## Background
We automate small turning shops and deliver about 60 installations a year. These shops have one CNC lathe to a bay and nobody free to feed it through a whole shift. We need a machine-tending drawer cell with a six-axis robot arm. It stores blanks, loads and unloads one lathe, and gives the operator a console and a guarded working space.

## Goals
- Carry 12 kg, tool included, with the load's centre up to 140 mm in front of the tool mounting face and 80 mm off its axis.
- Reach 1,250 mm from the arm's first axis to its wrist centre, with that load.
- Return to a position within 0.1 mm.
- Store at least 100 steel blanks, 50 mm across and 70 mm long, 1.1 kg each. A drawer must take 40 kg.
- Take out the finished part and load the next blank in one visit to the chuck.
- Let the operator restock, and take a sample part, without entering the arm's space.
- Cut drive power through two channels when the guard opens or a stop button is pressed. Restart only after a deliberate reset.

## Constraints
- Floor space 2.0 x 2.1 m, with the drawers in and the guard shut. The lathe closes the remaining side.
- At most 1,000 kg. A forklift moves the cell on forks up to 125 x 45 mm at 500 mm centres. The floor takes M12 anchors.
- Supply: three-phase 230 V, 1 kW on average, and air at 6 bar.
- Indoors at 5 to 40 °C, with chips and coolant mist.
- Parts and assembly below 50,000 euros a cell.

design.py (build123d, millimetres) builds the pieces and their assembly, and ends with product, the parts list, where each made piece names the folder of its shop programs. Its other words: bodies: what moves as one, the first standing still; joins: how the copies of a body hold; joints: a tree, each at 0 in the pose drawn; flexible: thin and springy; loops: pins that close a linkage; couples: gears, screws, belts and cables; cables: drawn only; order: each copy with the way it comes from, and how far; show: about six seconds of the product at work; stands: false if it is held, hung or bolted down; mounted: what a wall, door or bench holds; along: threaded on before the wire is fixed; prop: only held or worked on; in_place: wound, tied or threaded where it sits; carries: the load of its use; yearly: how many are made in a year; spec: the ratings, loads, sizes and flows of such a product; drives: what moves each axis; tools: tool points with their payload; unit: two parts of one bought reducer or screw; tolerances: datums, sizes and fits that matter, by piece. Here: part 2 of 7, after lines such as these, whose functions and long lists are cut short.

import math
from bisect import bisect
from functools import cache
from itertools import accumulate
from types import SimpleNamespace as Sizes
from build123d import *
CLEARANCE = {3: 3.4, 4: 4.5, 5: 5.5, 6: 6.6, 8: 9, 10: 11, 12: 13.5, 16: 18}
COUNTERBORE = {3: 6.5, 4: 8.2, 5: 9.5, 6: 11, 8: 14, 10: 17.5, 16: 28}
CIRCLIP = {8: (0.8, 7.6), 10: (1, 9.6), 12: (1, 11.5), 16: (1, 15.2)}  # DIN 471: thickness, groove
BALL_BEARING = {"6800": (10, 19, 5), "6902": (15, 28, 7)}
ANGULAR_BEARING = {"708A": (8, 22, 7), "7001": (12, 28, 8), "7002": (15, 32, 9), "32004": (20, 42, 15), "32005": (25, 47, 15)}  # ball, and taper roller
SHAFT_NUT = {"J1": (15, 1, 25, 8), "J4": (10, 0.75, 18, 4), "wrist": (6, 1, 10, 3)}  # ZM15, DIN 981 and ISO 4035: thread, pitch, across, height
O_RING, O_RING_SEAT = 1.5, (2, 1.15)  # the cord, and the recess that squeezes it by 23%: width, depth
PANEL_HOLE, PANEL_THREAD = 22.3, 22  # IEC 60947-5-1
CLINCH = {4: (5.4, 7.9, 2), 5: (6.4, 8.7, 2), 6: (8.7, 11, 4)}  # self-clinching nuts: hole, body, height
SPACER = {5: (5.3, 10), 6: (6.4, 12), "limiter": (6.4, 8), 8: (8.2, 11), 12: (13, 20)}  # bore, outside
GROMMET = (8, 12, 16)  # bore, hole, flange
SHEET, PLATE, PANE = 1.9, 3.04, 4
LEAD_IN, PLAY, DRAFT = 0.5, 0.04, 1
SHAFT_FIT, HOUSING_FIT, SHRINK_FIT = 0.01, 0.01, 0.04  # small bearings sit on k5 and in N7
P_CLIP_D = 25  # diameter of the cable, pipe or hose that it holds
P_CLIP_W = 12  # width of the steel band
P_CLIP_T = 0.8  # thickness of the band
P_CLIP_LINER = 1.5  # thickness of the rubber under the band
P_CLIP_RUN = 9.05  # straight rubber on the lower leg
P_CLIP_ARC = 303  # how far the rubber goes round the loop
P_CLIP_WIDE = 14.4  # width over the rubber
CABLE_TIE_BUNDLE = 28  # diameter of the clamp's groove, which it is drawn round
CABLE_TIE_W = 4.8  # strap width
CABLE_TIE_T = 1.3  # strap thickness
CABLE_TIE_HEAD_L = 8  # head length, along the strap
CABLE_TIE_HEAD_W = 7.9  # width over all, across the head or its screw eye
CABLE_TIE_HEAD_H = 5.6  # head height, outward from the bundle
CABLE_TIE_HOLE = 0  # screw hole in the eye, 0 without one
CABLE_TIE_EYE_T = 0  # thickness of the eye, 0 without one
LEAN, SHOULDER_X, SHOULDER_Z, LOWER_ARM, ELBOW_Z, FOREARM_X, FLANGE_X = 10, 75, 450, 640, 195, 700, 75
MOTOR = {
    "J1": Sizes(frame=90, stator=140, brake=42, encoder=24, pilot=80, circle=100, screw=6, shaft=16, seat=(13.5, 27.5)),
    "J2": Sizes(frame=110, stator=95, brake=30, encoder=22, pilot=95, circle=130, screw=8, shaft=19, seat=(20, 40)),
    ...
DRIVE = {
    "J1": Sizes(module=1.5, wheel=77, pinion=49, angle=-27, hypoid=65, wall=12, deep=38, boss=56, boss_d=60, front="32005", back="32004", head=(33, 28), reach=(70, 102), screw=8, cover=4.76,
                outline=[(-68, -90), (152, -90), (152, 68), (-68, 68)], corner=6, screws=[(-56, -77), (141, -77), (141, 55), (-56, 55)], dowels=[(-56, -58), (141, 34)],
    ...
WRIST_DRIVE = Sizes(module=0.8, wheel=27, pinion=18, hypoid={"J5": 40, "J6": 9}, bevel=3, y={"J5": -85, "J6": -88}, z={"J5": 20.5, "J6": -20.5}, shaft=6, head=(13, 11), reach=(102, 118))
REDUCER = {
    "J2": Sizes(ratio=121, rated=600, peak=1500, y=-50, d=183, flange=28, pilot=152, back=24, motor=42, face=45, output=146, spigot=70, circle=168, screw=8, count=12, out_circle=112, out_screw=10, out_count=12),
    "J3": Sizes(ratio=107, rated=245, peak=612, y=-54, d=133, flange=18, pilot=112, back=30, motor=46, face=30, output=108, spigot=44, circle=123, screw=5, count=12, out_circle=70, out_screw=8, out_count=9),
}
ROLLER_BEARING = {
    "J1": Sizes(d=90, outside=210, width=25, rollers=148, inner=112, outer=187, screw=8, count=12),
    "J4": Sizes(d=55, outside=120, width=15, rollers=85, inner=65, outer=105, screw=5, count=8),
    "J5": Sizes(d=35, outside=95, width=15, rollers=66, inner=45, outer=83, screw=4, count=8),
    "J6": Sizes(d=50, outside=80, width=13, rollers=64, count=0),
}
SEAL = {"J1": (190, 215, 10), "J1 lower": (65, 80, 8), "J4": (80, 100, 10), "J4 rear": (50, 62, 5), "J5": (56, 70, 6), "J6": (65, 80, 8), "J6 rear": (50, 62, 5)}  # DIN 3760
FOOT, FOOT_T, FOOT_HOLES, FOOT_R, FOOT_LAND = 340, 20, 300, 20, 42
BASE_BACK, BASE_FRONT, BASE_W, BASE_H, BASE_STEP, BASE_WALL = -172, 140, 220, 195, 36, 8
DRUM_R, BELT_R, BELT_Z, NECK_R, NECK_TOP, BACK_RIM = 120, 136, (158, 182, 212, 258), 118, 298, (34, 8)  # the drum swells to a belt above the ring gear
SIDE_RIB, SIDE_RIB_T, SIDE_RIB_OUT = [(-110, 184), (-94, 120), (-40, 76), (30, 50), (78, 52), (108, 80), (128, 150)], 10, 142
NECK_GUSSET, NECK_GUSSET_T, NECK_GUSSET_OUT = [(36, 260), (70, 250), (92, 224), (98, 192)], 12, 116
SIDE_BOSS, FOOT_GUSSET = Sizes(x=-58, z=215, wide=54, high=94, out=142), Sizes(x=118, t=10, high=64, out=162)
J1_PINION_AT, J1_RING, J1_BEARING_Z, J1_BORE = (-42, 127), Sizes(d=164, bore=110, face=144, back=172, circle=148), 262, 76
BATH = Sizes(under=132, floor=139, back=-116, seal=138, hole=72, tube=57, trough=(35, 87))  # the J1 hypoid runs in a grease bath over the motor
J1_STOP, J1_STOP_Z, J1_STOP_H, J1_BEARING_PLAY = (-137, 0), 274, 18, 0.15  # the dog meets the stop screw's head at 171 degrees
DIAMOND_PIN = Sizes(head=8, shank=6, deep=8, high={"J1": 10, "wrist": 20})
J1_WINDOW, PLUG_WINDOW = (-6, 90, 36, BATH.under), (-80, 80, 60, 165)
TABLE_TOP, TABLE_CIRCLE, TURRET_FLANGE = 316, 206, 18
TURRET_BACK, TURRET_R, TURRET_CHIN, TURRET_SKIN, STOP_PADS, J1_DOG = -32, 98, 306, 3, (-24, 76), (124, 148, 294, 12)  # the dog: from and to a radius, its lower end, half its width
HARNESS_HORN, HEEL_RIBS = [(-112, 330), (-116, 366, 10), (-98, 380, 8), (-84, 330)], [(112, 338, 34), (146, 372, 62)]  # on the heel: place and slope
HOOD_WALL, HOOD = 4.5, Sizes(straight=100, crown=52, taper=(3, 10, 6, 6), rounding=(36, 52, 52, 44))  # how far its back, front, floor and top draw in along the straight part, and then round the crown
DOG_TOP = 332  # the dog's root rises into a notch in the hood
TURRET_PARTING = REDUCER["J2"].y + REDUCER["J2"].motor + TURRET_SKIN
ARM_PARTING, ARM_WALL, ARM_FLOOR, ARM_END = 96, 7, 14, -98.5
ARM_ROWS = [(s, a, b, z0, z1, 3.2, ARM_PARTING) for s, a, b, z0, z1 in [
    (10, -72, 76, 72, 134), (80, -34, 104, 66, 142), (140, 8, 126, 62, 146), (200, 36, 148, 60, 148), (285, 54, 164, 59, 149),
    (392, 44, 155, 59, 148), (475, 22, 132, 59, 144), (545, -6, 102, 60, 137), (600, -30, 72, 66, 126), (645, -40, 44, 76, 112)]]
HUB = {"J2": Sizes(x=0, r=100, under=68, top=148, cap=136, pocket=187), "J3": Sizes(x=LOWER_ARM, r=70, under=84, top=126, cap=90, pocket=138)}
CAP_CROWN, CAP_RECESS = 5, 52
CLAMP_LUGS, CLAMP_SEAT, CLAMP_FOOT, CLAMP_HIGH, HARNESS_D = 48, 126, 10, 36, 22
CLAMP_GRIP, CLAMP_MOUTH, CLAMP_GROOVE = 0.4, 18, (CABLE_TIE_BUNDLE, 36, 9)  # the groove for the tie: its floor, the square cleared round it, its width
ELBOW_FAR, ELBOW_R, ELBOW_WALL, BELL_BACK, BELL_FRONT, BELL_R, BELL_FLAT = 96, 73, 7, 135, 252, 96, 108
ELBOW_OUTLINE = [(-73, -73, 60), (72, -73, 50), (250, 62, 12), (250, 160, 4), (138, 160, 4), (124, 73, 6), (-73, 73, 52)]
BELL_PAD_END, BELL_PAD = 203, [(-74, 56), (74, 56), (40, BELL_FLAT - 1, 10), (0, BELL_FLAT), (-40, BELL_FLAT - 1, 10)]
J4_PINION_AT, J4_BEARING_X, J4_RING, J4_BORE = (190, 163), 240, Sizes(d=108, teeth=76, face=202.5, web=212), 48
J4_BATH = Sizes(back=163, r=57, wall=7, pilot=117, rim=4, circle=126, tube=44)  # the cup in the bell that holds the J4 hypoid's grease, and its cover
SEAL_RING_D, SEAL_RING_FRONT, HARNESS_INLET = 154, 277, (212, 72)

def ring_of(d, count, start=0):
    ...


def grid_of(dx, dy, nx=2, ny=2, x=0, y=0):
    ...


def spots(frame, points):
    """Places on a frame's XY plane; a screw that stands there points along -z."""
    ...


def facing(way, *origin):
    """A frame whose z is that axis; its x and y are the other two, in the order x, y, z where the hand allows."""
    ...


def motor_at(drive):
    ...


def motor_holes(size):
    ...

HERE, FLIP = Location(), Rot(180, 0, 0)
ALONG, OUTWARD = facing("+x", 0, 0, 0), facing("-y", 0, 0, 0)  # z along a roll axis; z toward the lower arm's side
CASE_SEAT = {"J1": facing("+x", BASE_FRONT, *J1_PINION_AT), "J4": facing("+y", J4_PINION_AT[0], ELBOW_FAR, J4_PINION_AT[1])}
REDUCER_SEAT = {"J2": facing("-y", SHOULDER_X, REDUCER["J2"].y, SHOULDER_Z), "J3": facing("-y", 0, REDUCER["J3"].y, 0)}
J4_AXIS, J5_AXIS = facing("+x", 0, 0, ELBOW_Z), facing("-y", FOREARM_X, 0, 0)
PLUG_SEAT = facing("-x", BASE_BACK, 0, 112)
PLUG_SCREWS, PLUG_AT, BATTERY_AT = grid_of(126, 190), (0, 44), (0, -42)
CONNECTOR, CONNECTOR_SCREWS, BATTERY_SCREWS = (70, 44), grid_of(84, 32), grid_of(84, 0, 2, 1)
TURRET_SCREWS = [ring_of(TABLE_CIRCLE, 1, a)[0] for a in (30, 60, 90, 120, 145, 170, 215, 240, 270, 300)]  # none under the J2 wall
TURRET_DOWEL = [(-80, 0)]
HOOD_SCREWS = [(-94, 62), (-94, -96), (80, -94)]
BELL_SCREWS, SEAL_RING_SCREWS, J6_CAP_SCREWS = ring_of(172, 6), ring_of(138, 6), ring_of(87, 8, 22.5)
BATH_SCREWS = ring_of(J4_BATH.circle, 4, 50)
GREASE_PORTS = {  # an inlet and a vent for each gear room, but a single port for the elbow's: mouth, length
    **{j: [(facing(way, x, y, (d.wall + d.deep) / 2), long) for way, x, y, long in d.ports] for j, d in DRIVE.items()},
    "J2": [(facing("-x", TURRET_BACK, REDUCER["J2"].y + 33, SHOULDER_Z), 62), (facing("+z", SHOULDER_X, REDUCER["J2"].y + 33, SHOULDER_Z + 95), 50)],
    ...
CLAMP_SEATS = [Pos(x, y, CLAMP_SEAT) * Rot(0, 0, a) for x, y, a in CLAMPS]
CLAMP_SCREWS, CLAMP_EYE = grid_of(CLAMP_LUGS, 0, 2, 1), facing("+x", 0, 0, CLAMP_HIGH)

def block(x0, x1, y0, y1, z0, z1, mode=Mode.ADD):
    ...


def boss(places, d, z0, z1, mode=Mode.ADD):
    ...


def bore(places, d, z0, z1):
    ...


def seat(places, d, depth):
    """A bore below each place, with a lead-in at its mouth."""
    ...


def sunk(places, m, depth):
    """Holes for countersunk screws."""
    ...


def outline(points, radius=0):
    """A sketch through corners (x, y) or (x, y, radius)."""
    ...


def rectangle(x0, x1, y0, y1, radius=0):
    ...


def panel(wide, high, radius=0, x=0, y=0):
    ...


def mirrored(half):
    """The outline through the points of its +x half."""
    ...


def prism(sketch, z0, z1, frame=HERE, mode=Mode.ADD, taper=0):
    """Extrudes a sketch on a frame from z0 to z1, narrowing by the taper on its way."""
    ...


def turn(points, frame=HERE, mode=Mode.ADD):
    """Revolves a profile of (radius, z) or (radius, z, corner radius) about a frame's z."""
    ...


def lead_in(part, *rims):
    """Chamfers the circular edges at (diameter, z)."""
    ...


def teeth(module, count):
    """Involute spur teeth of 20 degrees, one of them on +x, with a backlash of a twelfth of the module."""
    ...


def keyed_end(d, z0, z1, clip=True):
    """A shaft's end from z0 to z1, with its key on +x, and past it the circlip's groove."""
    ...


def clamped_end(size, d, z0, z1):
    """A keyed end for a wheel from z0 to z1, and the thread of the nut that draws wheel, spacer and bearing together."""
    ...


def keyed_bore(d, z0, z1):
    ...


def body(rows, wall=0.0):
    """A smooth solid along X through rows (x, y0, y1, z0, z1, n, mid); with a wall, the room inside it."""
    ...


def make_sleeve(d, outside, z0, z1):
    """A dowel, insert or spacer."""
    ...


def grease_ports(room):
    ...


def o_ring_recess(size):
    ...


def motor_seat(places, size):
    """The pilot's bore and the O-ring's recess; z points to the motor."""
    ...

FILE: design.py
def make_p_clip_liner():
    r = P_CLIP_D / 2 + P_CLIP_LINER  # the band's inside
    zl = r + P_CLIP_T
    with BuildPart() as liner:
        with BuildSketch(Plane.YZ) as channel:  # a channel that grips the band's edges
            with Locations((0, (P_CLIP_T + P_CLIP_LINER - 0.8) / 2)):
                Rectangle(P_CLIP_WIDE, P_CLIP_T + P_CLIP_LINER + 0.8)
            with Locations((0, P_CLIP_T / 2)):
                Rectangle(P_CLIP_W + 0.1, P_CLIP_T + 0.1, mode=Mode.SUBTRACT)
            with Locations((0, -0.5)):
                Rectangle(P_CLIP_W - 4, 1.2, mode=Mode.SUBTRACT)
        extrude(amount=P_CLIP_RUN)
        revolve(channel.sketch, axis=Axis((0, 0, zl), (0, 1, 0)), revolution_arc=P_CLIP_ARC)
        split(bisect_by=Plane.XY)  # the screw presses the lips flat on the face below
    return liner.part


@cache
def make_edge_trim(wide, high, radius, t):
    """A rubber channel round an opening in a sheet that lies below z = 0."""
    with BuildPart() as trim:
        prism(panel(wide, high, radius), -t, 0)
        for z in (0, -t - 2):
            prism(panel(wide + 3, high + 3, radius + 1.5), z, z + 2)
        prism(panel(wide - 4, high - 4, radius - 2), -t - 2, 2, mode=Mode.SUBTRACT)
    return trim.part


@cache
def make_grommet():
    hole, groove, rim = (d / 2 for d in GROMMET)
    with BuildPart() as grommet:
        turn([(hole, 2), (rim, 2, 0.8), (rim, 0), (groove, 0), (groove, -SHEET), (rim, -SHEET), (rim, -SHEET - 2, 0.8), (hole, -SHEET - 2)])
    return grommet.part


@cache
def make_ring_terminal():
    with BuildPart() as tag:
        boss([HERE], 10, 0, 1)
        block(-2.5, 2.5, 0, 10, 0, 1)
        boss([facing("+y", 0, 0, 3)], 6, 8, 18)
        bore([HERE], 5.3, 0, 1)
    return tag.part


@cache
def make_nut(m, across, high):
    with BuildPart() as nut:
        prism(outline(ring_of(across / math.cos(math.pi / 6), 6)), 0, high)
        bore([HERE], m, 0, high)
    return nut.part


@cache
def make_circlip(d):
    thick, groove = CIRCLIP[d]
    with BuildPart() as clip:
        boss([Pos(-0.03 * d, 0)], 1.2 * d + 1.5, 0, thick)
        boss(spots(HERE, grid_of(0, 0.34 * d, 1, 2, x=0.6 * d)), 0.26 * d, 0, thick)
        bore([HERE], groove, 0, thick)
        block(0, d, -0.05 * d, 0.05 * d, 0, thick, Mode.SUBTRACT)
    return clip.part


@cache
def make_ball_bearing(name, inner):
    d, outside, width = BALL_BEARING[name]
    split = d + 0.32 * (outside - d)
    return make_sleeve(d, split, 0, width) if inner else make_sleeve(split + 0.1, outside, 0, width)


@cache
def make_angular_bearing(name, inner):
    """It takes a shaft's thrust toward +z; the balls or rollers are drawn as part of the inner ring."""
    d, outside, width = ANGULAR_BEARING[name]
    wide, narrow = (d / 2 + share * (outside - d) / 2 + 0.05 * (not inner) for share in (0.8, 0.4))
    rim = (d if inner else outside) / 2
    with BuildPart() as ring:
        turn([(rim, 0), (wide, 0), (narrow, width), (rim, width)])
    return ring.part


@cache
def make_shaft_nut(size):
    m, _, across, high = SHAFT_NUT[size]
    with BuildPart() as nut:
        turn([(m / 2, 0), (across / 2 - 2, 0), (across / 2, 1), (across / 2, high), (m / 2, high)])
        with PolarLocations(across / 2, 4):
            Box(4, 0.17 * across, 2 * high, mode=Mode.SUBTRACT)
    return nut.part


def roller_seat(joint):
    """Height of the screws' seats in a crossed roller bearing's outer ring."""
    b = ROLLER_BEARING[joint]
    return b.width - b.screw - 0.5


def roller_holes(joint, inner):
    b = ROLLER_BEARING[joint]
    return ring_of(b.inner if inner else b.outer, b.count, 180 / b.count)


@cache
def make_roller_bearing(joint, inner):
    """One ring of a crossed roller bearing; the rollers are drawn as a ridge on the inner one."""
    b = ROLLER_BEARING[joint]
    r, h, c = b.rollers / 2, 0.28 * b.width, b.width / 2
    with BuildPart() as ring:
        if inner:
            turn([(b.d / 2, 0), (r - 0.25, 0), (r - 0.25, c - h), (r, c - h), (r + h, c), (r, c + h), (r - 0.25, c + h), (r - 0.25, b.width), (b.d / 2, b.width)])
        else:
            turn([(r + 0.25, 0), (b.outside / 2, 0), (b.outside / 2, b.width), (r + 0.25, b.width), (r + 0.25, c + h), (r + 0.25 + h, c), (r + 0.25, c - h)])
        lead_in(ring, *[(b.d if inner else b.outside, z) for z in (0, b.width)])
        if b.count:
            bore(spots(HERE, roller_holes(joint, inner)), CLEARANCE[b.screw], 0, b.width)
            if not inner:
                bore(spots(HERE, roller_holes(joint, inner)), COUNTERBORE[b.screw], roller_seat(joint), b.width)
    return ring.part


@cache
def make_seal(name):
    """A lip seal with its air side on z = 0 and its open side toward the grease at +z."""
    r, out, w = SEAL[name][0] / 2, SEAL[name][1] / 2, SEAL[name][2]
    with BuildPart() as seal:
        turn([(r + 1, 0), (out, 0), (out, w), (out - 1.5, w), (out - 1.5, 1.5), (r + 2.5, 1.5), (r + 2, 0.85 * w), (r + 0.6, 0.85 * w), (r, 0.65 * w)])
    return seal.part


def motor_flange(size):
    return MOTOR[size].screw + 2


def motor_shell(size, z0, z1):
    """The motor's square body, fluted at the corners for its screws."""
    m = MOTOR[size]
    prism(panel(m.frame, m.frame, m.screw), z0, z1)
    for x, y in ring_of(m.circle, 4, 45):
        reach = COUNTERBORE[m.screw] / 2
        prism(panel(m.frame / 2, m.frame / 2, reach, x + math.copysign(m.frame / 4 - reach, x), y + math.copysign(m.frame / 4 - reach, y)), z0, min(z1, -motor_flange(size)), mode=Mode.SUBTRACT)


@cache
def make_motor_stator(size):
    m = MOTOR[size]
    with BuildPart() as stator:
        motor_shell(size, -m.stator, 0)
        boss([HERE], m.pilot, 0, 3)
        bore([HERE], m.shaft + 2.1, -m.stator, 3)
        bore([HERE], 0.56 * m.frame + 1, 10 - m.stator, -12)
        bore(spots(HERE, motor_holes(size)), CLEARANCE[m.screw], -motor_flange(size), 0)
    return stator.part


@cache
def make_motor_rotor(size):
    m = MOTOR[size]
    with BuildPart() as rotor:
        boss([HERE], m.shaft + 2, 1 - m.stator - m.brake, m.seat[0])
        boss([HERE], 0.56 * m.frame, 10.5 - m.stator, -12.5)  # magnets
        boss([HERE], 0.6 * m.frame, -m.stator - 9, -m.stator - 5)  # brake disc
        keyed_end(m.shaft, *m.seat, clip=size not in REDUCER)
    return rotor.part


@cache
def make_motor_brake(size):
    m = MOTOR[size]
    with BuildPart() as brake:
        motor_shell(size, -m.stator - m.brake, -m.stator)
        bore([HERE], m.shaft + 2.1, -m.stator - m.brake, -m.stator)
        bore([HERE], 0.6 * m.frame + 2, -m.stator - 9.2, -m.stator)
    return brake.part


@cache
def make_motor_encoder(size):
    """The red cap over the absolute encoder, with the sockets for power and signal in its back, or under the J2 hood in its side."""
    m = MOTOR[size]
    front, back, r = -m.stator - m.brake, -m.stator - m.brake - m.encoder, min(0.4 * m.frame, 34)
    with BuildPart() as cap:
        turn([(0, front), (r, front), (r - 1, back, 4), (0, back)])
        face, deep = (facing("-x", -r, 0, (front + back) / 2) * Rot(0, 0, 90), 12) if size == "J2" else (Pos(0, 0, back) * FLIP, 6)
        bore(spots(face, grid_of(0.9 * r, 0, 2, 1)), 0.5 * r, -deep, 0)
    return cap.part


@cache
def make_reducer_case(joint):
    r = REDUCER[joint]
    inside = r.pilot / 2 - 10
    with BuildPart() as case:
        turn([(inside, -r.back), (r.pilot / 2, -r.back), (r.pilot / 2, 0), (r.d / 2, 0), (r.d / 2, r.flange), (inside, r.flange), (inside, 10), (inside + 5, 5), (inside + 5, -10), (inside, -15)])
        lead_in(case, (r.pilot, -r.back), (r.d, r.flange))
        bore(spots(HERE, ring_of(r.circle, r.count)), CLEARANCE[r.screw], 0, r.flange)
    return case.part


@cache
def make_reducer_output(joint):
    """The carrier with its cycloid discs and its two angular-contact bearings."""
    r = REDUCER[joint]
    inside = r.pilot / 2 - 10.05
    with BuildPart() as output:
        turn([(16, 1 - r.back), (inside, 1 - r.back), (inside, -15), (inside + 5, -10), (inside + 5, 5), (inside, 10), (inside, r.flange + 0.5), (r.output / 2, r.flange + 0.5), (r.output / 2, r.face),
              (r.spigot / 2, r.face), (r.spigot / 2, r.face + 3), (0, r.face + 3), (0, r.flange), (16, r.flange)])
        lead_in(output, (r.spigot, r.face + 3))
        bore(spots(HERE, ring_of(r.out_circle, r.out_count)), r.out_screw, r.face - 2.2 * r.out_screw, r.face)
    return output.part


@cache
def make_reducer_input(joint):
    r, m = REDUCER[joint], MOTOR[joint]
    with BuildPart() as gear:
        boss([HERE], 31.9, m.seat[0] - r.motor, r.flange - 0.5)
        keyed_bore(m.shaft, m.seat[0] - r.motor, m.seat[1] - r.motor + 1)
    return gear.part


# ---------------------------------------------------------------- gear trains


@cache
def make_spur_gear(module, count, shaft, width):
    with BuildPart() as gear:
        prism(teeth(module, count), 0, width)
        keyed_bore(shaft, 0, width)
    return gear.part


def gear_width(size):
    return MOTOR[size].seat[1] - MOTOR[size].seat[0]


def make_j1_wheel():
    return make_spur_gear(DRIVE["J1"].module, DRIVE["J1"].wheel, MOTOR["J1"].shaft, gear_width("J1"))


def make_j1_pinion():
    return make_spur_gear(DRIVE["J1"].module, DRIVE["J1"].pinion, MOTOR["J1"].shaft, gear_width("J1"))


def make_j4_wheel():
    return make_spur_gear(DRIVE["J4"].module, DRIVE["J4"].wheel, MOTOR["J4"].shaft, gear_width("J4"))


def make_j4_pinion():
    return make_spur_gear(DRIVE["J4"].module, DRIVE["J4"].pinion, MOTOR["J4"].shaft, gear_width("J4"))


def make_wrist_wheel():
    return make_spur_gear(WRIST_DRIVE.module, WRIST_DRIVE.wheel, WRIST_DRIVE.shaft, gear_width("wrist"))


def make_wrist_pinion():
    return make_spur_gear(WRIST_DRIVE.module, WRIST_DRIVE.pinion, MOTOR["wrist"].shaft, gear_width("wrist"))


@cache
def make_hypoid_pinion(joint):
    """Runs in two angular bearings back to back, which its nut sets through wheel and spacer. The teeth of the bought hypoid and bevel pairs, and the shims that set their contact, aren't drawn"""
    d, m = DRIVE[joint], MOTOR[joint]
    (front, _, wide), (back, _, back_wide) = ANGULAR_BEARING[d.front], ANGULAR_BEARING[d.back]
    step, end = d.wall - back_wide - 1, m.seat[0] - 0.5
    with BuildPart() as shaft:
        turn([(0, -d.reach[1]), (d.head[1] / 2, -d.reach[1]), (d.head[0] / 2, -d.reach[0]), (front / 2 + 2.5, -d.reach[0]), (front / 2 + 2.5, -d.boss), ((front + SHAFT_FIT) / 2, -d.boss), ((front + SHAFT_FIT) / 2, wide - d.boss),
              (front / 2 - 0.25, wide - d.boss), (front / 2 - 0.25, step), ((back + SHAFT_FIT) / 2, step), ((back + SHAFT_FIT) / 2, d.wall), (back / 2 - 0.05, d.wall), (back / 2 - 0.05, end), (0, end)])
        clamped_end(joint, m.shaft, *m.seat)
    return shaft.part


@cache
def make_wheel_spacer(joint):
    d = ANGULAR_BEARING[DRIVE[joint].back][0]
    return make_sleeve(d + 0.05, 1.25 * d + 3, DRIVE[joint].wall, MOTOR[joint].seat[0])


def gear_room(wheel_at, wheel_d, pinion_at, pinion_d):
    """The outline of a pocket round a pair of gears."""
    a, b = Vector(wheel_at), Vector(pinion_at)
    lean = math.degrees(math.acos((wheel_d - pinion_d) / 2 / (b - a).length))
    way = lambda angle: (b - a).normalized().rotate(Axis.Z, angle)
    with BuildSketch(mode=Mode.PRIVATE) as room:
        with BuildLine():
            ThreePointArc(*(a + way(t) * wheel_d / 2 for t in (lean, 180, -lean)))
            ThreePointArc(*(b + way(t) * pinion_d / 2 for t in (-lean, 0, lean)))
            for t in (lean, -lean):
                Line(a + way(t) * wheel_d / 2, b + way(t) * pinion_d / 2)
        make_face()
    return room.sketch


@cache
def make_gear_case(joint):
    """Carries the motor and the hypoid pinion's two bearings, and comes out with them.
    Its boss closes the hypoid's grease bath, which reaches the spur gears through the bearings."""
    d, m = DRIVE[joint], MOTOR[joint]
    motor, nose = Pos(*motor_at(d)), Pos(0, 0, -d.boss) * FLIP
    with BuildPart() as case:
        prism(outline(d.outline, d.corner), 0, d.deep)
        boss([HERE], d.boss_d, -d.boss, 0)
        prism(gear_room((0, 0), d.module * (d.wheel + 2) + 4, motor_at(d), d.module * (d.pinion + 2) + 4), d.wall, d.deep, mode=Mode.SUBTRACT)
        for mouth, name in ((nose, d.front), (Pos(0, 0, d.wall), d.back)):
            seat([mouth], ANGULAR_BEARING[name][1] - HOUSING_FIT, ANGULAR_BEARING[name][2])
        bore([HERE], ANGULAR_BEARING[d.back][1] - 4, -d.boss, d.wall)
        motor_seat([motor * FLIP], joint)
        grease_ports(joint)
        bore([motor], d.module * (d.pinion + 2) + 1, 0, d.wall)  # the pinion passes on its motor
        bore(spots(motor, motor_holes(joint)), m.screw, 0, 2.5 * m.screw)
        bore(spots(HERE, d.screws), CLEARANCE[d.screw], 0, d.deep)
        bore(spots(HERE, d.screws), COUNTERBORE[d.screw], d.deep - d.screw - 1, d.deep)
        bore(spots(HERE, d.dowels[:1]), 6, 0, 10)
        for at in spots(HERE, d.dowels[1:]):
            bore([at], DIAMOND_PIN.head, 0, DIAMOND_PIN.high[joint] + 1)
        bore(spots(HERE, d.cover_screws), 4, d.deep - 12, d.deep)
    return case.part


@cache
def make_gear_cover(joint):
    d = DRIVE[joint]
    with BuildPart() as cover:
        prism(outline(d.outline, d.corner), 0, d.cover)
        sunk(spots(Pos(0, 0, d.cover), d.cover_screws), 4, d.cover)
    return cover.part


def make_j1_gear_case():
    return make_gear_case("J1")


def make_j1_gear_cover():
    return make_gear_cover("J1")


def make_j4_gear_case():
    return make_gear_case("J4")


def make_j4_gear_cover():
    return make_gear_cover("J4")


def case_holes(joint):
    d = DRIVE[joint]
    bore(spots(CASE_SEAT[joint], d.screws), d.screw, -2.5 * d.screw - 2, 0)
    bore(spots(CASE_SEAT[joint], d.dowels), 6, -10, 0)


def reducer_holes(joint):
    """The reducer's seat on one side of a wall and the motor's on the other."""
    r, m, at = REDUCER[joint], MOTOR[joint], REDUCER_SEAT[joint]
    seat([at], r.pilot + PLAY, r.back + 1)
    bore([at], m.pilot + PLAY, -r.motor - 4, 0)
    bore([at], o_ring_recess(joint), -r.motor, O_RING_SEAT[1] - r.motor)
    grease_ports(joint)
    bore(spots(at, ring_of(r.circle, r.count)), r.screw, -3 * r.screw, 0)
    bore(spots(at, motor_holes(joint)), m.screw, -r.motor, -r.back)


# ---------------------------------------------------------------- base and J1


def fall(out):
    """What the draft takes off a face over that length."""
    return out * math.tan(math.radians(DRAFT))


def both_ways(sketch, out):
    """Draws a side view out to both sides of the base's parting."""
    for s in (-1, 1):
        prism(sketch, 0, s * out, OUTWARD, taper=DRAFT)


def bent_rib(points, t, out):
    """A rib along a curve of the base's side view, on both sides, t thick at its edge."""
    curve = Spline(*points, mode=Mode.PRIVATE)

    def strip(half, z):
        sides = [[curve @ (k / 12) + (curve % (k / 12)).cross(Vector(0, 0, s * half)) + (curve % (k / 12)) * (half - t / 2) * (k / 6 - 1) for k in range(13)] for s in (-1, 1)]
        return OUTWARD * Pos(0, 0, z) * Wire([*(Edge.make_spline(side) for side in sides), *(Edge.make_line(sides[0][k], sides[1][k]) for k in (0, -1))])

    for s in (-1, 1):
        add(Solid.make_loft([strip(t / 2 + 1.2 * fall(out / 2), s * out / 2), strip(t / 2, s * out)], ruled=True))


def drum(wall=0):
    """The profile of the base's round body from the foot to the top of its belt; with a wall, of the room in it."""
    low, belt_low, belt_high, _ = BELT_Z
    return [(0, FOOT_T - 4), (DRUM_R - wall, FOOT_T - 4), (DRUM_R - wall, low + wall / 4, 20), (BELT_R - wall, belt_low + wall / 4, 20), (BELT_R - wall, belt_high - wall / 4, 30)]


def side_boss(wall=0):
    with BuildSketch(mode=Mode.PRIVATE) as oval:
        with Locations((SIDE_BOSS.x, SIDE_BOSS.z)):
            SlotOverall(SIDE_BOSS.high - 2 * wall, SIDE_BOSS.wide - 2 * wall, rotation=90)
    return oval.sketch


@cache
def base_outside():
    """Drawn to both sides; the mould parts through J1. The sole, the neck's top and both ends have stock."""
    half, foot, g, stock = BASE_W / 2, FOOT / 2, FOOT_GUSSET, 2
    back, front, top = BASE_BACK - stock - fall(half), BASE_FRONT + stock + fall(half), BASE_H + fall(half)
    with BuildPart() as outside:
        prism(mirrored([(foot - fall(foot) / 2, -foot, FOOT_R), (foot + fall(foot) / 2, 0, 0), (foot - fall(foot) / 2, foot, FOOT_R)]), -10, FOOT_T + 10)
        prism(mirrored([(0, -stock - fall(foot)), (foot, -stock), (foot, FOOT_T + 1), (0, FOOT_T + 1 + fall(foot))]), -FOOT, FOOT, ALONG, Mode.INTERSECT)
        both_ways(rectangle(back, front, FOOT_T - 4, top), half)
        both_ways(rectangle(back, back + BACK_RIM[0], FOOT_T - 4, top), half + BACK_RIM[1])
        turn([*drum(), (NECK_R, BELT_Z[-1], 30), (NECK_R, NECK_TOP + 2 * stock), (0, NECK_TOP + 2 * stock)])
        both_ways(side_boss(-fall(SIDE_BOSS.out)), SIDE_BOSS.out)
        bent_rib(SIDE_RIB, SIDE_RIB_T, SIDE_RIB_OUT)
        bent_rib(NECK_GUSSET, NECK_GUSSET_T, NECK_GUSSET_OUT)
        with BuildPart():
            for s in (-1, 1):
                both_ways(panel(g.t + 2 * fall(g.out), 2 * g.high, 0, s * g.x, FOOT_T), g.out)
            prism(mirrored([(g.out, FOOT_T), (g.out, FOOT_T + 4), (half, g.high)]), -FOOT, FOOT, ALONG, Mode.INTERSECT)
        both_ways(outline([(J1_STOP[0] - 14, J1_STOP_Z + stock), (J1_STOP[0] - 14, 236, 8), (2 - BELT_R, BASE_H - 2), (8 - NECK_R, BASE_H - 2), (8 - NECK_R, J1_STOP_Z + stock)]), 14)  # carries the J1 stop
        for mouth, _ in GREASE_PORTS["base"][:1]:
            turn([(0, 0), (11, 0), (12, -30), (0, -30)], mouth)
    return outside.part


PINION_WAY = facing("+x", 0, *J1_PINION_AT)  # z along the J1 pinion, from the middle of the base


@cache
def base_room():
    """The dry room, for the motor and the harness."""
    inside, (start, end) = BASE_W / 2 - BASE_WALL, BATH.trough
    with BuildPart() as room:
        prism(rectangle(BASE_BACK + 26, BASE_FRONT - 26, -inside, inside, 12), FOOT_T - 4, BATH.under)
        boss([HERE], 2 * (DRUM_R - BASE_WALL), FOOT_T - 4, BATH.under)
        prism(rectangle(BASE_BACK + 26, BATH.back - BASE_WALL, -inside, inside, 8), BATH.under, PLUG_WINDOW[3])
        turn([(0, start - 7), (25, start - 7, 6), (28, end - 11), (DRIVE["J1"].boss_d / 2 + 7, end - 11), (DRIVE["J1"].boss_d / 2 + 7, BASE_FRONT), (0, BASE_FRONT)], PINION_WAY, Mode.SUBTRACT)
        boss([HERE], 180, -6, FOOT_T)
        boss([HERE], BATH.hole, BATH.under - 2, BATH.seal + SEAL["J1 lower"][2])
        prism(rectangle(*J1_WINDOW, 8), BASE_FRONT - 70, BASE_FRONT + 12, ALONG)
        prism(rectangle(*PLUG_WINDOW, 10), BASE_BACK - 12, BASE_BACK + 36, ALONG)
    return room.part


@cache
def base_bath():
    """The grease bath, with a trough for the pinion and a boss for the lower seal."""
    inside, (start, end), seat_r = BASE_W / 2 - BASE_WALL, BATH.trough, DRIVE["J1"].boss_d / 2
    ledge, bearing = J1_BEARING_Z - 24, ROLLER_BEARING["J1"].outside / 2 - 3
    with BuildPart() as room:
        turn([*drum(BASE_WALL), (NECK_R - 1, ledge, 6), (J1_RING.d / 2 + 3, ledge), (J1_RING.d / 2 + 3, J1_BEARING_Z + 3), (bearing, J1_BEARING_Z + 3), (bearing, NECK_TOP + 6), (0, NECK_TOP + 6)])
        prism(rectangle(BATH.back, BASE_FRONT - 26, -inside, inside, 12), BATH.floor, BASE_H - BASE_WALL)
        with BuildPart():
            prism(side_boss(9), 9 - SIDE_BOSS.out, SIDE_BOSS.out - 9, OUTWARD)
            block(-FOOT, FOOT, -FOOT, FOOT, ledge - 2, NECK_TOP, Mode.SUBTRACT)
        block(-FOOT, FOOT, -FOOT, FOOT, 0, BATH.floor, Mode.SUBTRACT)
        block(BASE_FRONT - 26, FOOT, -FOOT, FOOT, 0, BASE_H, Mode.SUBTRACT)  # keeps the front wall thick for its screws
        bore([HERE], SEAL["J1 lower"][1] + 16, 0, BATH.seal + SEAL["J1 lower"][2])
        bore([PINION_WAY], 2 * seat_r + 14, end, BASE_FRONT)
        turn([(0, start), (17.5, start), (21, end), (seat_r - 3, end), (seat_r - 3, BASE_FRONT + 12), (0, BASE_FRONT + 12)], PINION_WAY)
    return room.part


@cache
def make_base():
    b, top = ROLLER_BEARING["J1"], Pos(0, 0, NECK_TOP)
    with BuildPart() as base:
        add(base_outside())
        add([base_room(), base_bath()], mode=Mode.SUBTRACT)
        block(-FOOT, FOOT, -FOOT, FOOT, -10, 0, Mode.SUBTRACT)
        block(-FOOT, FOOT, -FOOT, FOOT, NECK_TOP, NECK_TOP + 10, Mode.SUBTRACT)
        block(BASE_FRONT, FOOT, -FOOT, FOOT, BASE_STEP, NECK_TOP, Mode.SUBTRACT)
        block(-FOOT, BASE_BACK, -FOOT, FOOT, BASE_STEP, NECK_TOP, Mode.SUBTRACT)
        bore(spots(HERE, grid_of(FOOT_HOLES, FOOT_HOLES)), CLEARANCE[16], 0, FOOT_T)
        for x, y in grid_of(FOOT, FOOT):  # lands for the screws' heads
            prism(panel(2 * FOOT_LAND, 30, 8, y, FOOT_T + 15), x - FOOT_LAND, x + FOOT_LAND, ALONG, Mode.SUBTRACT)
        seat([top], SEAL["J1"][1], SEAL["J1"][2] + 1)
        bore([HERE], b.outside + J1_BEARING_PLAY, J1_BEARING_Z, NECK_TOP)
        bore(spots(HERE, roller_holes("J1", False)), b.screw, J1_BEARING_Z - 19, J1_BEARING_Z)
        seat([Pos(0, 0, BATH.seal + SEAL["J1 lower"][2])], *SEAL["J1 lower"][1:])
        block(-FOOT, -NECK_R - 2, -FOOT, FOOT, J1_STOP_Z, NECK_TOP, Mode.SUBTRACT)
        bore([Pos(*J1_STOP)], 12, J1_STOP_Z - 28, J1_STOP_Z)
        seat([CASE_SEAT["J1"]], DRIVE["J1"].boss_d + PLAY, DRIVE["J1"].boss + 1)
        grease_ports("base")
        case_holes("J1")
        bore(spots(PLUG_SEAT, PLUG_SCREWS), 5, -14, 0)
    return base.part


@cache
def make_j1_ring_gear():
    g = J1_RING
    with BuildPart() as ring:
        turn([(g.bore / 2, g.face), (g.d / 2, g.face), (g.d / 2, g.back), (g.bore / 2, g.back)])
        bore(spots(HERE, ring_of(g.circle, 8)), 8, g.back - 18, g.back)
    return ring.part


@cache
def make_j1_hub():
    """Hangs the ring gear under the bearing. Its tube runs in the bath's lower seal, and the harness rises through it"""
    b, g, r, low = ROLLER_BEARING["J1"], J1_RING, SEAL["J1 lower"][0] / 2, BATH.under + 3
    with BuildPart() as hub:
        turn([(BATH.tube / 2, low), (r, low), (r, g.back - 6), ((g.bore - PLAY) / 2, g.back - 6), ((g.bore - PLAY) / 2, g.back), (g.d / 2, g.back), (g.d / 2, g.back + 12), (65, g.back + 12), (65, J1_BEARING_Z),
              (b.d / 2, J1_BEARING_Z), (b.d / 2, J1_BEARING_Z + 12), (BATH.tube / 2, J1_BEARING_Z + 12)])
        lead_in(hub, (g.bore - PLAY, g.back - 6), (b.d, J1_BEARING_Z + 12), (2 * r, low), (BATH.tube, low), (BATH.tube, J1_BEARING_Z + 12))
        bore(spots(HERE, ring_of(g.circle, 8)), CLEARANCE[8], g.back, g.back + 12)
        bore(spots(HERE, roller_holes("J1", True)), b.screw, J1_BEARING_Z - 20, J1_BEARING_Z)
    return hub.part


@cache
def make_j1_table():
    b, top = ROLLER_BEARING["J1"], J1_BEARING_Z + ROLLER_BEARING["J1"].width
    with BuildPart() as table:
        turn([(J1_BORE / 2, top - 10), ((b.d - PLAY) / 2, top - 10), ((b.d - PLAY) / 2, top), (65, top), (65, top + 1.5), (SEAL["J1"][0] / 2, top + 1.5), (SEAL["J1"][0] / 2, NECK_TOP + 2), (NECK_R, NECK_TOP + 2),
              (NECK_R, TABLE_TOP), ((b.d - PLAY) / 2, TABLE_TOP), ((b.d - PLAY) / 2, TABLE_TOP + 5), (J1_BORE / 2, TABLE_TOP + 5)])
        lead_in(table, (b.d - PLAY, top - 10), (SEAL["J1"][0], top + 1.5), (b.d - PLAY, TABLE_TOP + 5), (2 * NECK_R, NECK_TOP + 2))
        bore(spots(HERE, roller_holes("J1", True)), CLEARANCE[8], top, TABLE_TOP)
        bore(spots(HERE, roller_holes("J1", True)), COUNTERBORE[8], TABLE_TOP - 13, TABLE_TOP)
        bore(spots(HERE, TURRET_SCREWS), 8, NECK_TOP + 2, TABLE_TOP)
        bore(spots(HERE, TURRET_DOWEL), 6, TABLE_TOP - 10, TABLE_TOP)
    return table.part


@cache
def make_connector_plate():
    """Closes the back of the base"""
    with BuildPart() as plate:
        prism(panel(146, 210, 6), 0, PLATE)
        bore(spots(HERE, PLUG_SCREWS), CLEARANCE[5], 0, PLATE)
        prism(panel(CONNECTOR[0] - 8, CONNECTOR[1] - 8, 4, *PLUG_AT), 0, PLATE, mode=Mode.SUBTRACT)
        bore(spots(Pos(*BATTERY_AT), BATTERY_SCREWS) + spots(Pos(*PLUG_AT), CONNECTOR_SCREWS), CLINCH[4][0], 0, PLATE)
        bore([Pos(*BATTERY_AT)], 12.5, 0, PLATE)
    return plate.part


# ---------------------------------------------------------------- turret and J2


def turret_outline(back=0, front=0, floor=0, top=0, wall=0):
    """The J2 wall and the hood's rim about the J2 axis, or a section of the hood that is drawn in on each side; with a wall, its inside."""
    x0, x1, y0, y1 = TURRET_BACK - SHOULDER_X + back + wall, TURRET_R - front - wall, TURRET_CHIN - SHOULDER_Z + floor + wall, TURRET_R - top - wall
    wide = x1 - x0 + 2 * wall
    return outline([(x0, y0, 0.12 * wide - wall), (x1, y0, 0.27 * wide - wall), (x1, y1, 0.34 * wide - wall), (x0, y1 - 0.02 * wide, 0.14 * wide - wall)])


@cache
def turret_casting():
    """Drawn along J2; the mould parts at the wall's motor side. In front of the table the wall hangs down as a chin, which carries the J1 stop dog."""
    r, at, top, low = REDUCER["J2"], REDUCER_SEAT["J2"], TABLE_TOP + TURRET_FLANGE, TABLE_TOP - 5
    drop, face, (near, far, end, half) = fall(NECK_R + 12), TURRET_SKIN - r.y, J1_DOG
    with BuildPart() as casting:
        turn([(0, low), (NECK_R, low), (NECK_R, top - 7), (NECK_R - 7, top), (0, top)])
        ends = [TURRET_PARTING + s * (NECK_R + 12) for s in (-1, 1)]
        prism(outline([(ends[0], low + drop), (TURRET_PARTING, low), (ends[1], low + drop), (ends[1], top - drop), (TURRET_PARTING, top), (ends[0], top - drop)]), -FOOT, FOOT, ALONG, Mode.INTERSECT)
        with BuildPart():
            for x in STOP_PADS:  # for stop blocks that shorten J2
                prism(rectangle(x - 16, x + 16, low + 0.5, top + 7, 4), -TURRET_PARTING, NECK_R + 8, OUTWARD, taper=DRAFT)
            boss([HERE], 2 * NECK_R + 12, low, top + 8, Mode.INTERSECT)
        prism(turret_outline(), -r.motor - TURRET_SKIN, TURRET_SKIN, at, taper=DRAFT)
        prism(outline([(-88, top - 3), (20, top - 3), (20, SHOULDER_Z - 20), (TURRET_BACK + 4, SHOULDER_Z - 20), (TURRET_BACK - 14, top + 26, 60)]), -TURRET_PARTING, face - 4, OUTWARD, taper=DRAFT)  # the wall's heel
        prism(outline(HARNESS_HORN), -TURRET_PARTING, face - 20, OUTWARD, taper=DRAFT)  # keeps the harness off the base
        for x, z, slope in HEEL_RIBS:
            prism(Pos(x, z) * Rot(0, 0, slope) * panel(34, 16, 5), -TURRET_PARTING, face + 7, OUTWARD, taper=DRAFT)
        for side in (half, -half):
            prism(rectangle(near + 0.5, far, end, DOG_TOP, 4), -TURRET_PARTING, side, OUTWARD, taper=DRAFT)
    return casting.part


@cache
def make_turret():
    r, at, top = REDUCER["J2"], REDUCER_SEAT["J2"], TABLE_TOP + TURRET_FLANGE
    with BuildPart() as turret:
        add(turret_casting())
        block(-FOOT, J1_DOG[0] - 4, -FOOT, FOOT, 0, TABLE_TOP, Mode.SUBTRACT)
        bore([at], r.d + 3, 0, TURRET_SKIN)
        prism(panel(MOTOR["J2"].frame + 6, MOTOR["J2"].frame + 6, 9), -r.motor - TURRET_SKIN, -r.motor, at, Mode.SUBTRACT)
        reducer_holes("J2")
        seat([Pos(0, 0, TABLE_TOP) * FLIP], ROLLER_BEARING["J1"].d, 6)
        bore([Pos(-4, 18)], 42, TABLE_TOP, top + 2)  # the harness rises into the hood
        bore(spots(HERE, TURRET_SCREWS), CLEARANCE[8], TABLE_TOP, top)
        bore(spots(HERE, TURRET_SCREWS), COUNTERBORE[8], top - 8, top + 8)
        bore(spots(HERE, TURRET_DOWEL), 6, TABLE_TOP, TABLE_TOP + 10)
        bore(spots(at, HOOD_SCREWS), CLEARANCE[5], -r.motor - TURRET_SKIN, 0)
        bore(spots(at, HOOD_SCREWS), COUNTERBORE[5], -9, TURRET_SKIN)
    return turret.part


def hood_body(wall):
    """The hood's outside, or with a wall its inside: a tapered shell under an elliptical crown."""
    section = lambda along, sides: Pos(0, 0, -along) * turret_outline(*sides, wall).wire()
    crown = [section(HOOD.straight + (HOOD.crown - wall) * math.sin(a), [taper + (rounding - wall) * (1 - math.cos(a)) for taper, rounding in zip(HOOD.taper, HOOD.rounding)]) for a in map(math.radians, (6, 30, 54, 78))]
    return Solid.make_loft([section(0, [0] * 4), crown[0]], ruled=True) + Solid.make_loft(crown)


@cache
def hood_room():
    """The hood's core: the room for the motor, the notches for the turret's flange and dog, and the slot for the harness."""
    j1 = facing("+y", -SHOULDER_X, -SHOULDER_Z, TURRET_PARTING)  # on the J1 axis
    with BuildPart() as room:
        add(hood_body(HOOD_WALL))
        for x, y in HOOD_SCREWS:
            turn([(0, 0), (12, 0), (12, -18, 5), (0, -18)], Pos(x, y), Mode.SUBTRACT)
            boss([Pos(1.08 * x, 1.04 * y)], 20, -17, 0, Mode.SUBTRACT)
        boss([j1], 2 * NECK_R + 5, TURRET_CHIN - 5, TABLE_TOP + TURRET_FLANGE + 2)
        block(J1_DOG[0] - SHOULDER_X - 12, J1_DOG[1] - SHOULDER_X + 2, -FOOT, DOG_TOP - SHOULDER_Z + 2, TURRET_PARTING - J1_DOG[3] - 2, 0)
        prism(panel(84, HARNESS_D + 12, 14), -4, 10, facing("+x", TURRET_BACK - SHOULDER_X, -46, -29))
    return room.part


@cache
def make_motor_hood():
    """Covers the J2 motor and hangs down round the turret's flange; its rim lies on z = 0 and it runs toward -z."""
    with BuildPart() as hood:
        add(hood_body(0))
        add(hood_room(), mode=Mode.SUBTRACT)
        bore(spots(HERE, HOOD_SCREWS), 5, -13, 0)
    return hood.part


# ---------------------------------------------------------------- lower arm


def hub_face(joint):
    return REDUCER[joint].face - REDUCER[joint].y


@cache
def arm_outside():
    with BuildPart() as outside:
        add(body(ARM_ROWS))
        for h in HUB.values():
            crown = h.top - ARM_PARTING
            turn([(0, h.under - 3), (h.r - 1, h.under - 3), (h.r, ARM_PARTING), (h.r - 2, ARM_PARTING + 0.55 * crown, 0.9 * crown), (h.cap / 2 + 2, h.top), (0, h.top)], Pos(h.x, 0))
        for at in CLAMP_SEATS:
            for lug in spots(at, CLAMP_SCREWS):
                turn([(0, -44), (10, -44), (12, ARM_PARTING - CLAMP_SEAT), (10, 3), (0, 3)], lug)
    return outside.part


@cache
def arm_room():
    """The core, with a print at each hub."""
    with BuildPart() as room:
        add(body(ARM_ROWS, ARM_WALL))
        for joint, h in HUB.items():
            floor = hub_face(joint) + ARM_FLOOR + 2
            boss([Pos(h.x, 0)], h.pocket + 2 * ARM_WALL, 0, floor, Mode.SUBTRACT)
            turn([(0, floor), (h.r - 12, floor), (h.r - 12, floor + 8), (h.cap / 2 - 3, h.top - 9), (h.cap / 2 - 3, h.top + 25), (0, h.top + 25)], Pos(h.x, 0))
    return room.part

@cache
def make_lower_arm():
    with BuildPart() as arm:
        add(arm_outside())
        add(arm_room(), mode=Mode.SUBTRACT)
        block(-FOOT, ARM_END, -FOOT, FOOT, 0, FOOT, Mode.SUBTRACT)  # where the gate is milled off
        for joint, h in HUB.items():
            r, at, face = REDUCER[joint], Pos(h.x, 0), hub_face(joint)
            bore([at], h.pocket if joint == "J2" else 2 * h.r + 2, 0, face)
            seat([at * Pos(0, 0, face) * FLIP], r.spigot + PLAY, 4)
            bore([at], h.cap, face + ARM_FLOOR, h.top + 10)
            bore(spots(at, ring_of(r.out_circle, r.out_count)), CLEARANCE[r.out_screw], face, face + ARM_FLOOR)
            bore([at], 6, face, face + ARM_FLOOR)
        for at in CLAMP_SEATS:
            prism(panel(CLAMP_LUGS + 28, 28, 9), 0, 30, at, Mode.SUBTRACT)
            bore(spots(at, CLAMP_SCREWS), 6, -16, 0)
            bore(spots(at, CLAMP_SCREWS), 5, -60, 0)  # the tap holes go through, and hold the casting on the mill
    return arm.part


@cache
def make_hub_cap(joint):
    """Hides the reducer's screws; it stands on its stem and is centred by its rim."""
    h, floor = HUB[joint], hub_face(joint) + ARM_FLOOR
    rim, top = h.cap / 2 - 0.2, h.top + CAP_CROWN
    with BuildPart() as cap:
        turn([(3.3, floor), (12, floor), (12, h.top - 9), (rim, h.top - 9), (rim, h.top), (CAP_RECESS / 2 + 2, top), (CAP_RECESS / 2, top), (CAP_RECESS / 2 - 4, top - 7), (5.5, top - 7), (5.5, floor + 11), (3.3, floor + 11)])
        lead_in(cap, (2 * rim, h.top - 9))
    return cap.part


def make_j2_cap():
    return make_hub_cap("J2")


def make_j3_cap():
    return make_hub_cap("J3")


@cache
def make_harness_clamp():
    """The harness is pressed in between its jaws, which a cable tie draws shut."""
    floor, across, wide = CLAMP_GROOVE
    with BuildPart() as clamp:
        prism(panel(CLAMP_LUGS + 20, 22, 10), 0, CLAMP_FOOT)
        prism(outline([(-11, CLAMP_FOOT), (11, CLAMP_FOOT), (17, CLAMP_HIGH - 8), (17, CLAMP_HIGH + 17, 16), (-17, CLAMP_HIGH + 17, 16), (-17, CLAMP_HIGH - 8)]), -11, 11, ALONG)
        bore([CLAMP_EYE], HARNESS_D - CLAMP_GRIP, -11, 11)
        prism(mirrored([(CLAMP_MOUTH / 2, 0), (CLAMP_MOUTH / 2, 8), (CLAMP_MOUTH / 2 + 3, 18)]), -11, 11, CLAMP_EYE, Mode.SUBTRACT)
        with BuildPart(mode=Mode.SUBTRACT):
            prism(panel(across, across), -wide / 2, wide / 2, CLAMP_EYE)
            bore([CLAMP_EYE], floor, -wide / 2, wide / 2)
        bore(spots(HERE, CLAMP_SCREWS), SPACER["limiter"][1] + 0.3, 0, CLAMP_FOOT)
    return clamp.part


def make_cable_tie_tie():
    r = CABLE_TIE_BUNDLE / 2
    with BuildPart() as tie:
        with Locations((-r - CABLE_TIE_T / 2, 0, -r - CABLE_TIE_HEAD_H / 2)):
            Box(CABLE_TIE_HEAD_L, CABLE_TIE_HEAD_W, CABLE_TIE_HEAD_H)
            fillet(tie.edges().filter_by(Axis.Z), CABLE_TIE_HEAD_L / 5)
            fillet(tie.faces().sort_by(Axis.Z)[0].edges(), CABLE_TIE_T / 3)
            Box(CABLE_TIE_T * 2, CABLE_TIE_W + 0.6, CABLE_TIE_HEAD_H, mode=Mode.SUBTRACT)  # the slot for the tail
            Box(CABLE_TIE_T, CABLE_TIE_W, CABLE_TIE_HEAD_H)  # the tail, cut flush
        with BuildSketch(Plane.XZ):  # the strap leaves the head sideways and comes back down into it
            Circle(r + CABLE_TIE_T)
            with Locations((-(r + CABLE_TIE_T) / 2, -(r + CABLE_TIE_T) / 2)):
                Rectangle(r + CABLE_TIE_T, r + CABLE_TIE_T)
            Circle(r, mode=Mode.SUBTRACT)
            with Locations((-r / 2, -r / 2)):
                Rectangle(r, r, mode=Mode.SUBTRACT)
        extrude(amount=CABLE_TIE_W / 2, both=True)
        if CABLE_TIE_HOLE:  # the screw eye below the head, its back flush with the head's side, so that the tail runs along the wall
            with BuildSketch(Plane((-r - CABLE_TIE_T / 2 - CABLE_TIE_HEAD_L / 2, 0, -r - CABLE_TIE_HEAD_H - CABLE_TIE_HOLE), (0, 1, 0), (1, 0, 0))):
                Circle(CABLE_TIE_HOLE)
                with Locations((0, CABLE_TIE_HOLE / 2 + 0.5)):
                    Rectangle(1.4 * CABLE_TIE_HOLE, CABLE_TIE_HOLE + 1)
                Circle(CABLE_TIE_HOLE / 2, mode=Mode.SUBTRACT)
            extrude(amount=CABLE_TIE_EYE_T)
    return tie.part


# ---------------------------------------------------------------- elbow and J4


@cache
def elbow_outside():
    near, side = REDUCER["J3"].y, outline(ELBOW_OUTLINE)
    with BuildPart() as outside:
        prism(side, 0, -near, OUTWARD, taper=DRAFT)
        prism(side, 0, -ELBOW_FAR + 4, OUTWARD, taper=DRAFT)
        prism(outline([(-ELBOW_R - 2, 4), (-52, 4), (24, ELBOW_FAR), (-ELBOW_R - 2, ELBOW_FAR)]), -ELBOW_R - 2, ELBOW_R + 2, mode=Mode.SUBTRACT)  # open behind the J3 motor
        turn([(0, BELL_BACK - 3), (BELL_R, BELL_BACK - 3), (BELL_R + 1, 212, 40), (SEAL_RING_D / 2 + 3, BELL_FRONT + 3), (0, BELL_FRONT + 3)], J4_AXIS)
        with BuildPart():  # the pad for valves
            prism(outline(BELL_PAD), BELL_BACK - 3, BELL_PAD_END, J4_AXIS)
            prism(outline([(0, -BELL_R), (BELL_PAD_END - 2, -BELL_R), (BELL_PAD_END, 0), (BELL_PAD_END - 2, BELL_R), (0, BELL_R)]), 0, FOOT, mode=Mode.INTERSECT)
        prism(outline(DRIVE["J4"].outline, DRIVE["J4"].corner), 3, -ELBOW_FAR, CASE_SEAT["J4"], taper=-DRAFT)
        turn([(0, -4), (ELBOW_R - 4, -4), (ELBOW_R - 5, 3), (0, 3)], REDUCER_SEAT["J3"])
        for x in (28, 76):  # mounting ribs for the user's gear
            for reach in (28, -36):
                prism(panel(12, 7, 2, x, ELBOW_R), 0, reach, OUTWARD, taper=DRAFT)
        block(BELL_BACK - 20, BELL_BACK - 3, -FOOT, FOOT, ELBOW_Z - BELL_R - 2, FOOT, Mode.SUBTRACT)
    return outside.part


def motor_pad():
    return panel(MOTOR["J3"].frame, MOTOR["J3"].frame, 20)


@cache
def elbow_room():
    """The neck and the bell, which the harness and the J4 motor lie in, and the well for the J3 motor."""
    r, near = REDUCER["J3"], REDUCER["J3"].y
    motor, c = Pos(*motor_at(DRIVE["J4"])), J4_BATH
    with BuildPart() as room:
        prism(outline([(78, -56), (240, 68), (240, 104), (220, 104), (220, 150), (146, 150), (146, 66), (78, 63)], 7), -near - ELBOW_WALL - 1, 24 - ELBOW_FAR, OUTWARD)
        turn([(0, BELL_BACK - 3), (76, BELL_BACK - 3), (76, BELL_BACK + 14), (BELL_R - ELBOW_WALL, BELL_BACK + 22), (BELL_R - ELBOW_WALL, 205), (78, 224), (47, 224), (47, BELL_FRONT + 3), (0, BELL_FRONT + 3)], J4_AXIS)
        with BuildPart(mode=Mode.SUBTRACT):  # the cup, with the seat of the gear case
            boss([J4_AXIS], 2 * (c.r + c.wall), c.back - 2, 224)
            boss(spots(J4_AXIS, BATH_SCREWS), 14, c.back - 2, 224)
            boss([CASE_SEAT["J4"]], DRIVE["J4"].boss_d + 12, -DRIVE["J4"].boss - 24, -4)
        boss([J4_AXIS], 2 * c.r, c.back - 3, 224)
        boss([CASE_SEAT["J4"]], DRIVE["J4"].head[0] + 6, -DRIVE["J4"].reach[1] - 3, -DRIVE["J4"].boss)
        prism(rectangle(*(s * (MOTOR["J4"].frame / 2 + 2) for s in (-1, 1, -1, 1)), 5), -30, 3, CASE_SEAT["J4"] * motor)
        prism(panel(2 * ELBOW_R - 18, 2 * ELBOW_R - 18, 44), 2 - r.motor, near - ELBOW_FAR, REDUCER_SEAT["J3"])
        prism(motor_pad(), 2 - r.motor, -r.motor - 3, REDUCER_SEAT["J3"], Mode.SUBTRACT)
        boss([facing("+x", 0, 50, 0)], 36, 60, 86)  # the J3 motor's cable
        boss([REDUCER_SEAT["J3"]], r.pilot - 6, 2 - r.back, 3)
        boss([REDUCER_SEAT["J3"]], MOTOR["J3"].pilot - 6, -r.motor - 3, 3)
    return room.part


@cache
def make_elbow():
    r, b, front = REDUCER["J3"], ROLLER_BEARING["J4"], J4_AXIS * Pos(0, 0, BELL_FRONT)
    with BuildPart() as elbow:
        add(elbow_outside())
        add(elbow_room(), mode=Mode.SUBTRACT)
        bore([REDUCER_SEAT["J3"]], 2 * ELBOW_R, 0, 5)
        prism(motor_pad(), -r.motor - 4, -r.motor, REDUCER_SEAT["J3"], Mode.SUBTRACT)
        reducer_holes("J3")
        block(-FOOT, FOOT, ELBOW_FAR, FOOT, -FOOT, FOOT, Mode.SUBTRACT)
        block(BELL_FRONT, FOOT, -FOOT, FOOT, -FOOT, FOOT, Mode.SUBTRACT)
        block(BELL_BACK - 20, BELL_BACK, -FOOT, FOOT, ELBOW_Z - BELL_R - 2, FOOT, Mode.SUBTRACT)
        seat([front], b.outside, BELL_FRONT - J4_BEARING_X)
        bore(spots(J4_AXIS, roller_holes("J4", False)), b.screw, J4_BEARING_X - 14, J4_BEARING_X)
        bore(spots(front, SEAL_RING_SCREWS), 4, -13, 0)
        bore(spots(J4_AXIS, BELL_SCREWS), 4, BELL_BACK, BELL_BACK + 12)
        bore([J4_AXIS], 2 * 75, BELL_BACK, J4_BATH.back)
        seat([J4_AXIS * Pos(0, 0, J4_BATH.back) * FLIP], J4_BATH.pilot, 3)
        bore(spots(J4_AXIS, BATH_SCREWS), 5, J4_BATH.back, J4_BATH.back + 11)
        grease_ports("elbow")
        seat([CASE_SEAT["J4"]], DRIVE["J4"].boss_d + PLAY, DRIVE["J4"].boss + 4)
        case_holes("J4")
        bore([facing("-y", HARNESS_INLET[0], r.y, HARNESS_INLET[1])], PANEL_THREAD, -ELBOW_WALL - 2, 0)
    return elbow.part


@cache
def make_bell_cover():
    with BuildPart() as cover:
        boss([HERE], 2 * BELL_R, 0, PLATE)
        prism(outline(BELL_PAD), 0, PLATE)
        bore(spots(HERE, BELL_SCREWS), CLEARANCE[4], 0, PLATE)
    return cover.part


@cache
def make_j4_bath_cover():
    """Closes the cup behind the ring gear on a bead of sealant, and carries the seal for the spindle's tube"""
    c, (tube, outside, wide), rim = J4_BATH, SEAL["J4 rear"], J4_BATH.circle / 2 + 4.5
    back, pilot = c.back - c.rim, c.pilot / 2 - 2 * PLAY
    with BuildPart() as cover:
        turn([(tube / 2 + 2, back), (rim, back), (rim, c.back), (pilot, c.back), (pilot, c.back + 2.5), (outside / 2, c.back + 2.5), (outside / 2, c.back + 2.5 - wide), (tube / 2 + 2, c.back + 2.5 - wide)])
        lead_in(cover, (2 * pilot, c.back + 2.5), (outside, c.back + 2.5))
        bore(spots(HERE, BATH_SCREWS), CLEARANCE[5], back, c.back)
    return cover.part


@cache
def make_j4_ring_gear():
    g, b, r = J4_RING, ROLLER_BEARING["J4"], SEAL["J4 rear"][0] / 2 + 0.1
    with BuildPart() as ring:
        turn([(r, g.web), (g.teeth / 2, g.web), (g.teeth / 2, g.face), (g.d / 2, g.face), (g.d / 2, g.web + 6), (39, g.web + 9), (39, J4_BEARING_X), (b.d / 2, J4_BEARING_X), (b.d / 2, J4_BEARING_X + 7), (r, J4_BEARING_X + 7)])
        lead_in(ring, (b.d, J4_BEARING_X + 7))
        bore(spots(HERE, roller_holes("J4", True)), CLEARANCE[b.screw], g.web, J4_BEARING_X)
    return ring.part
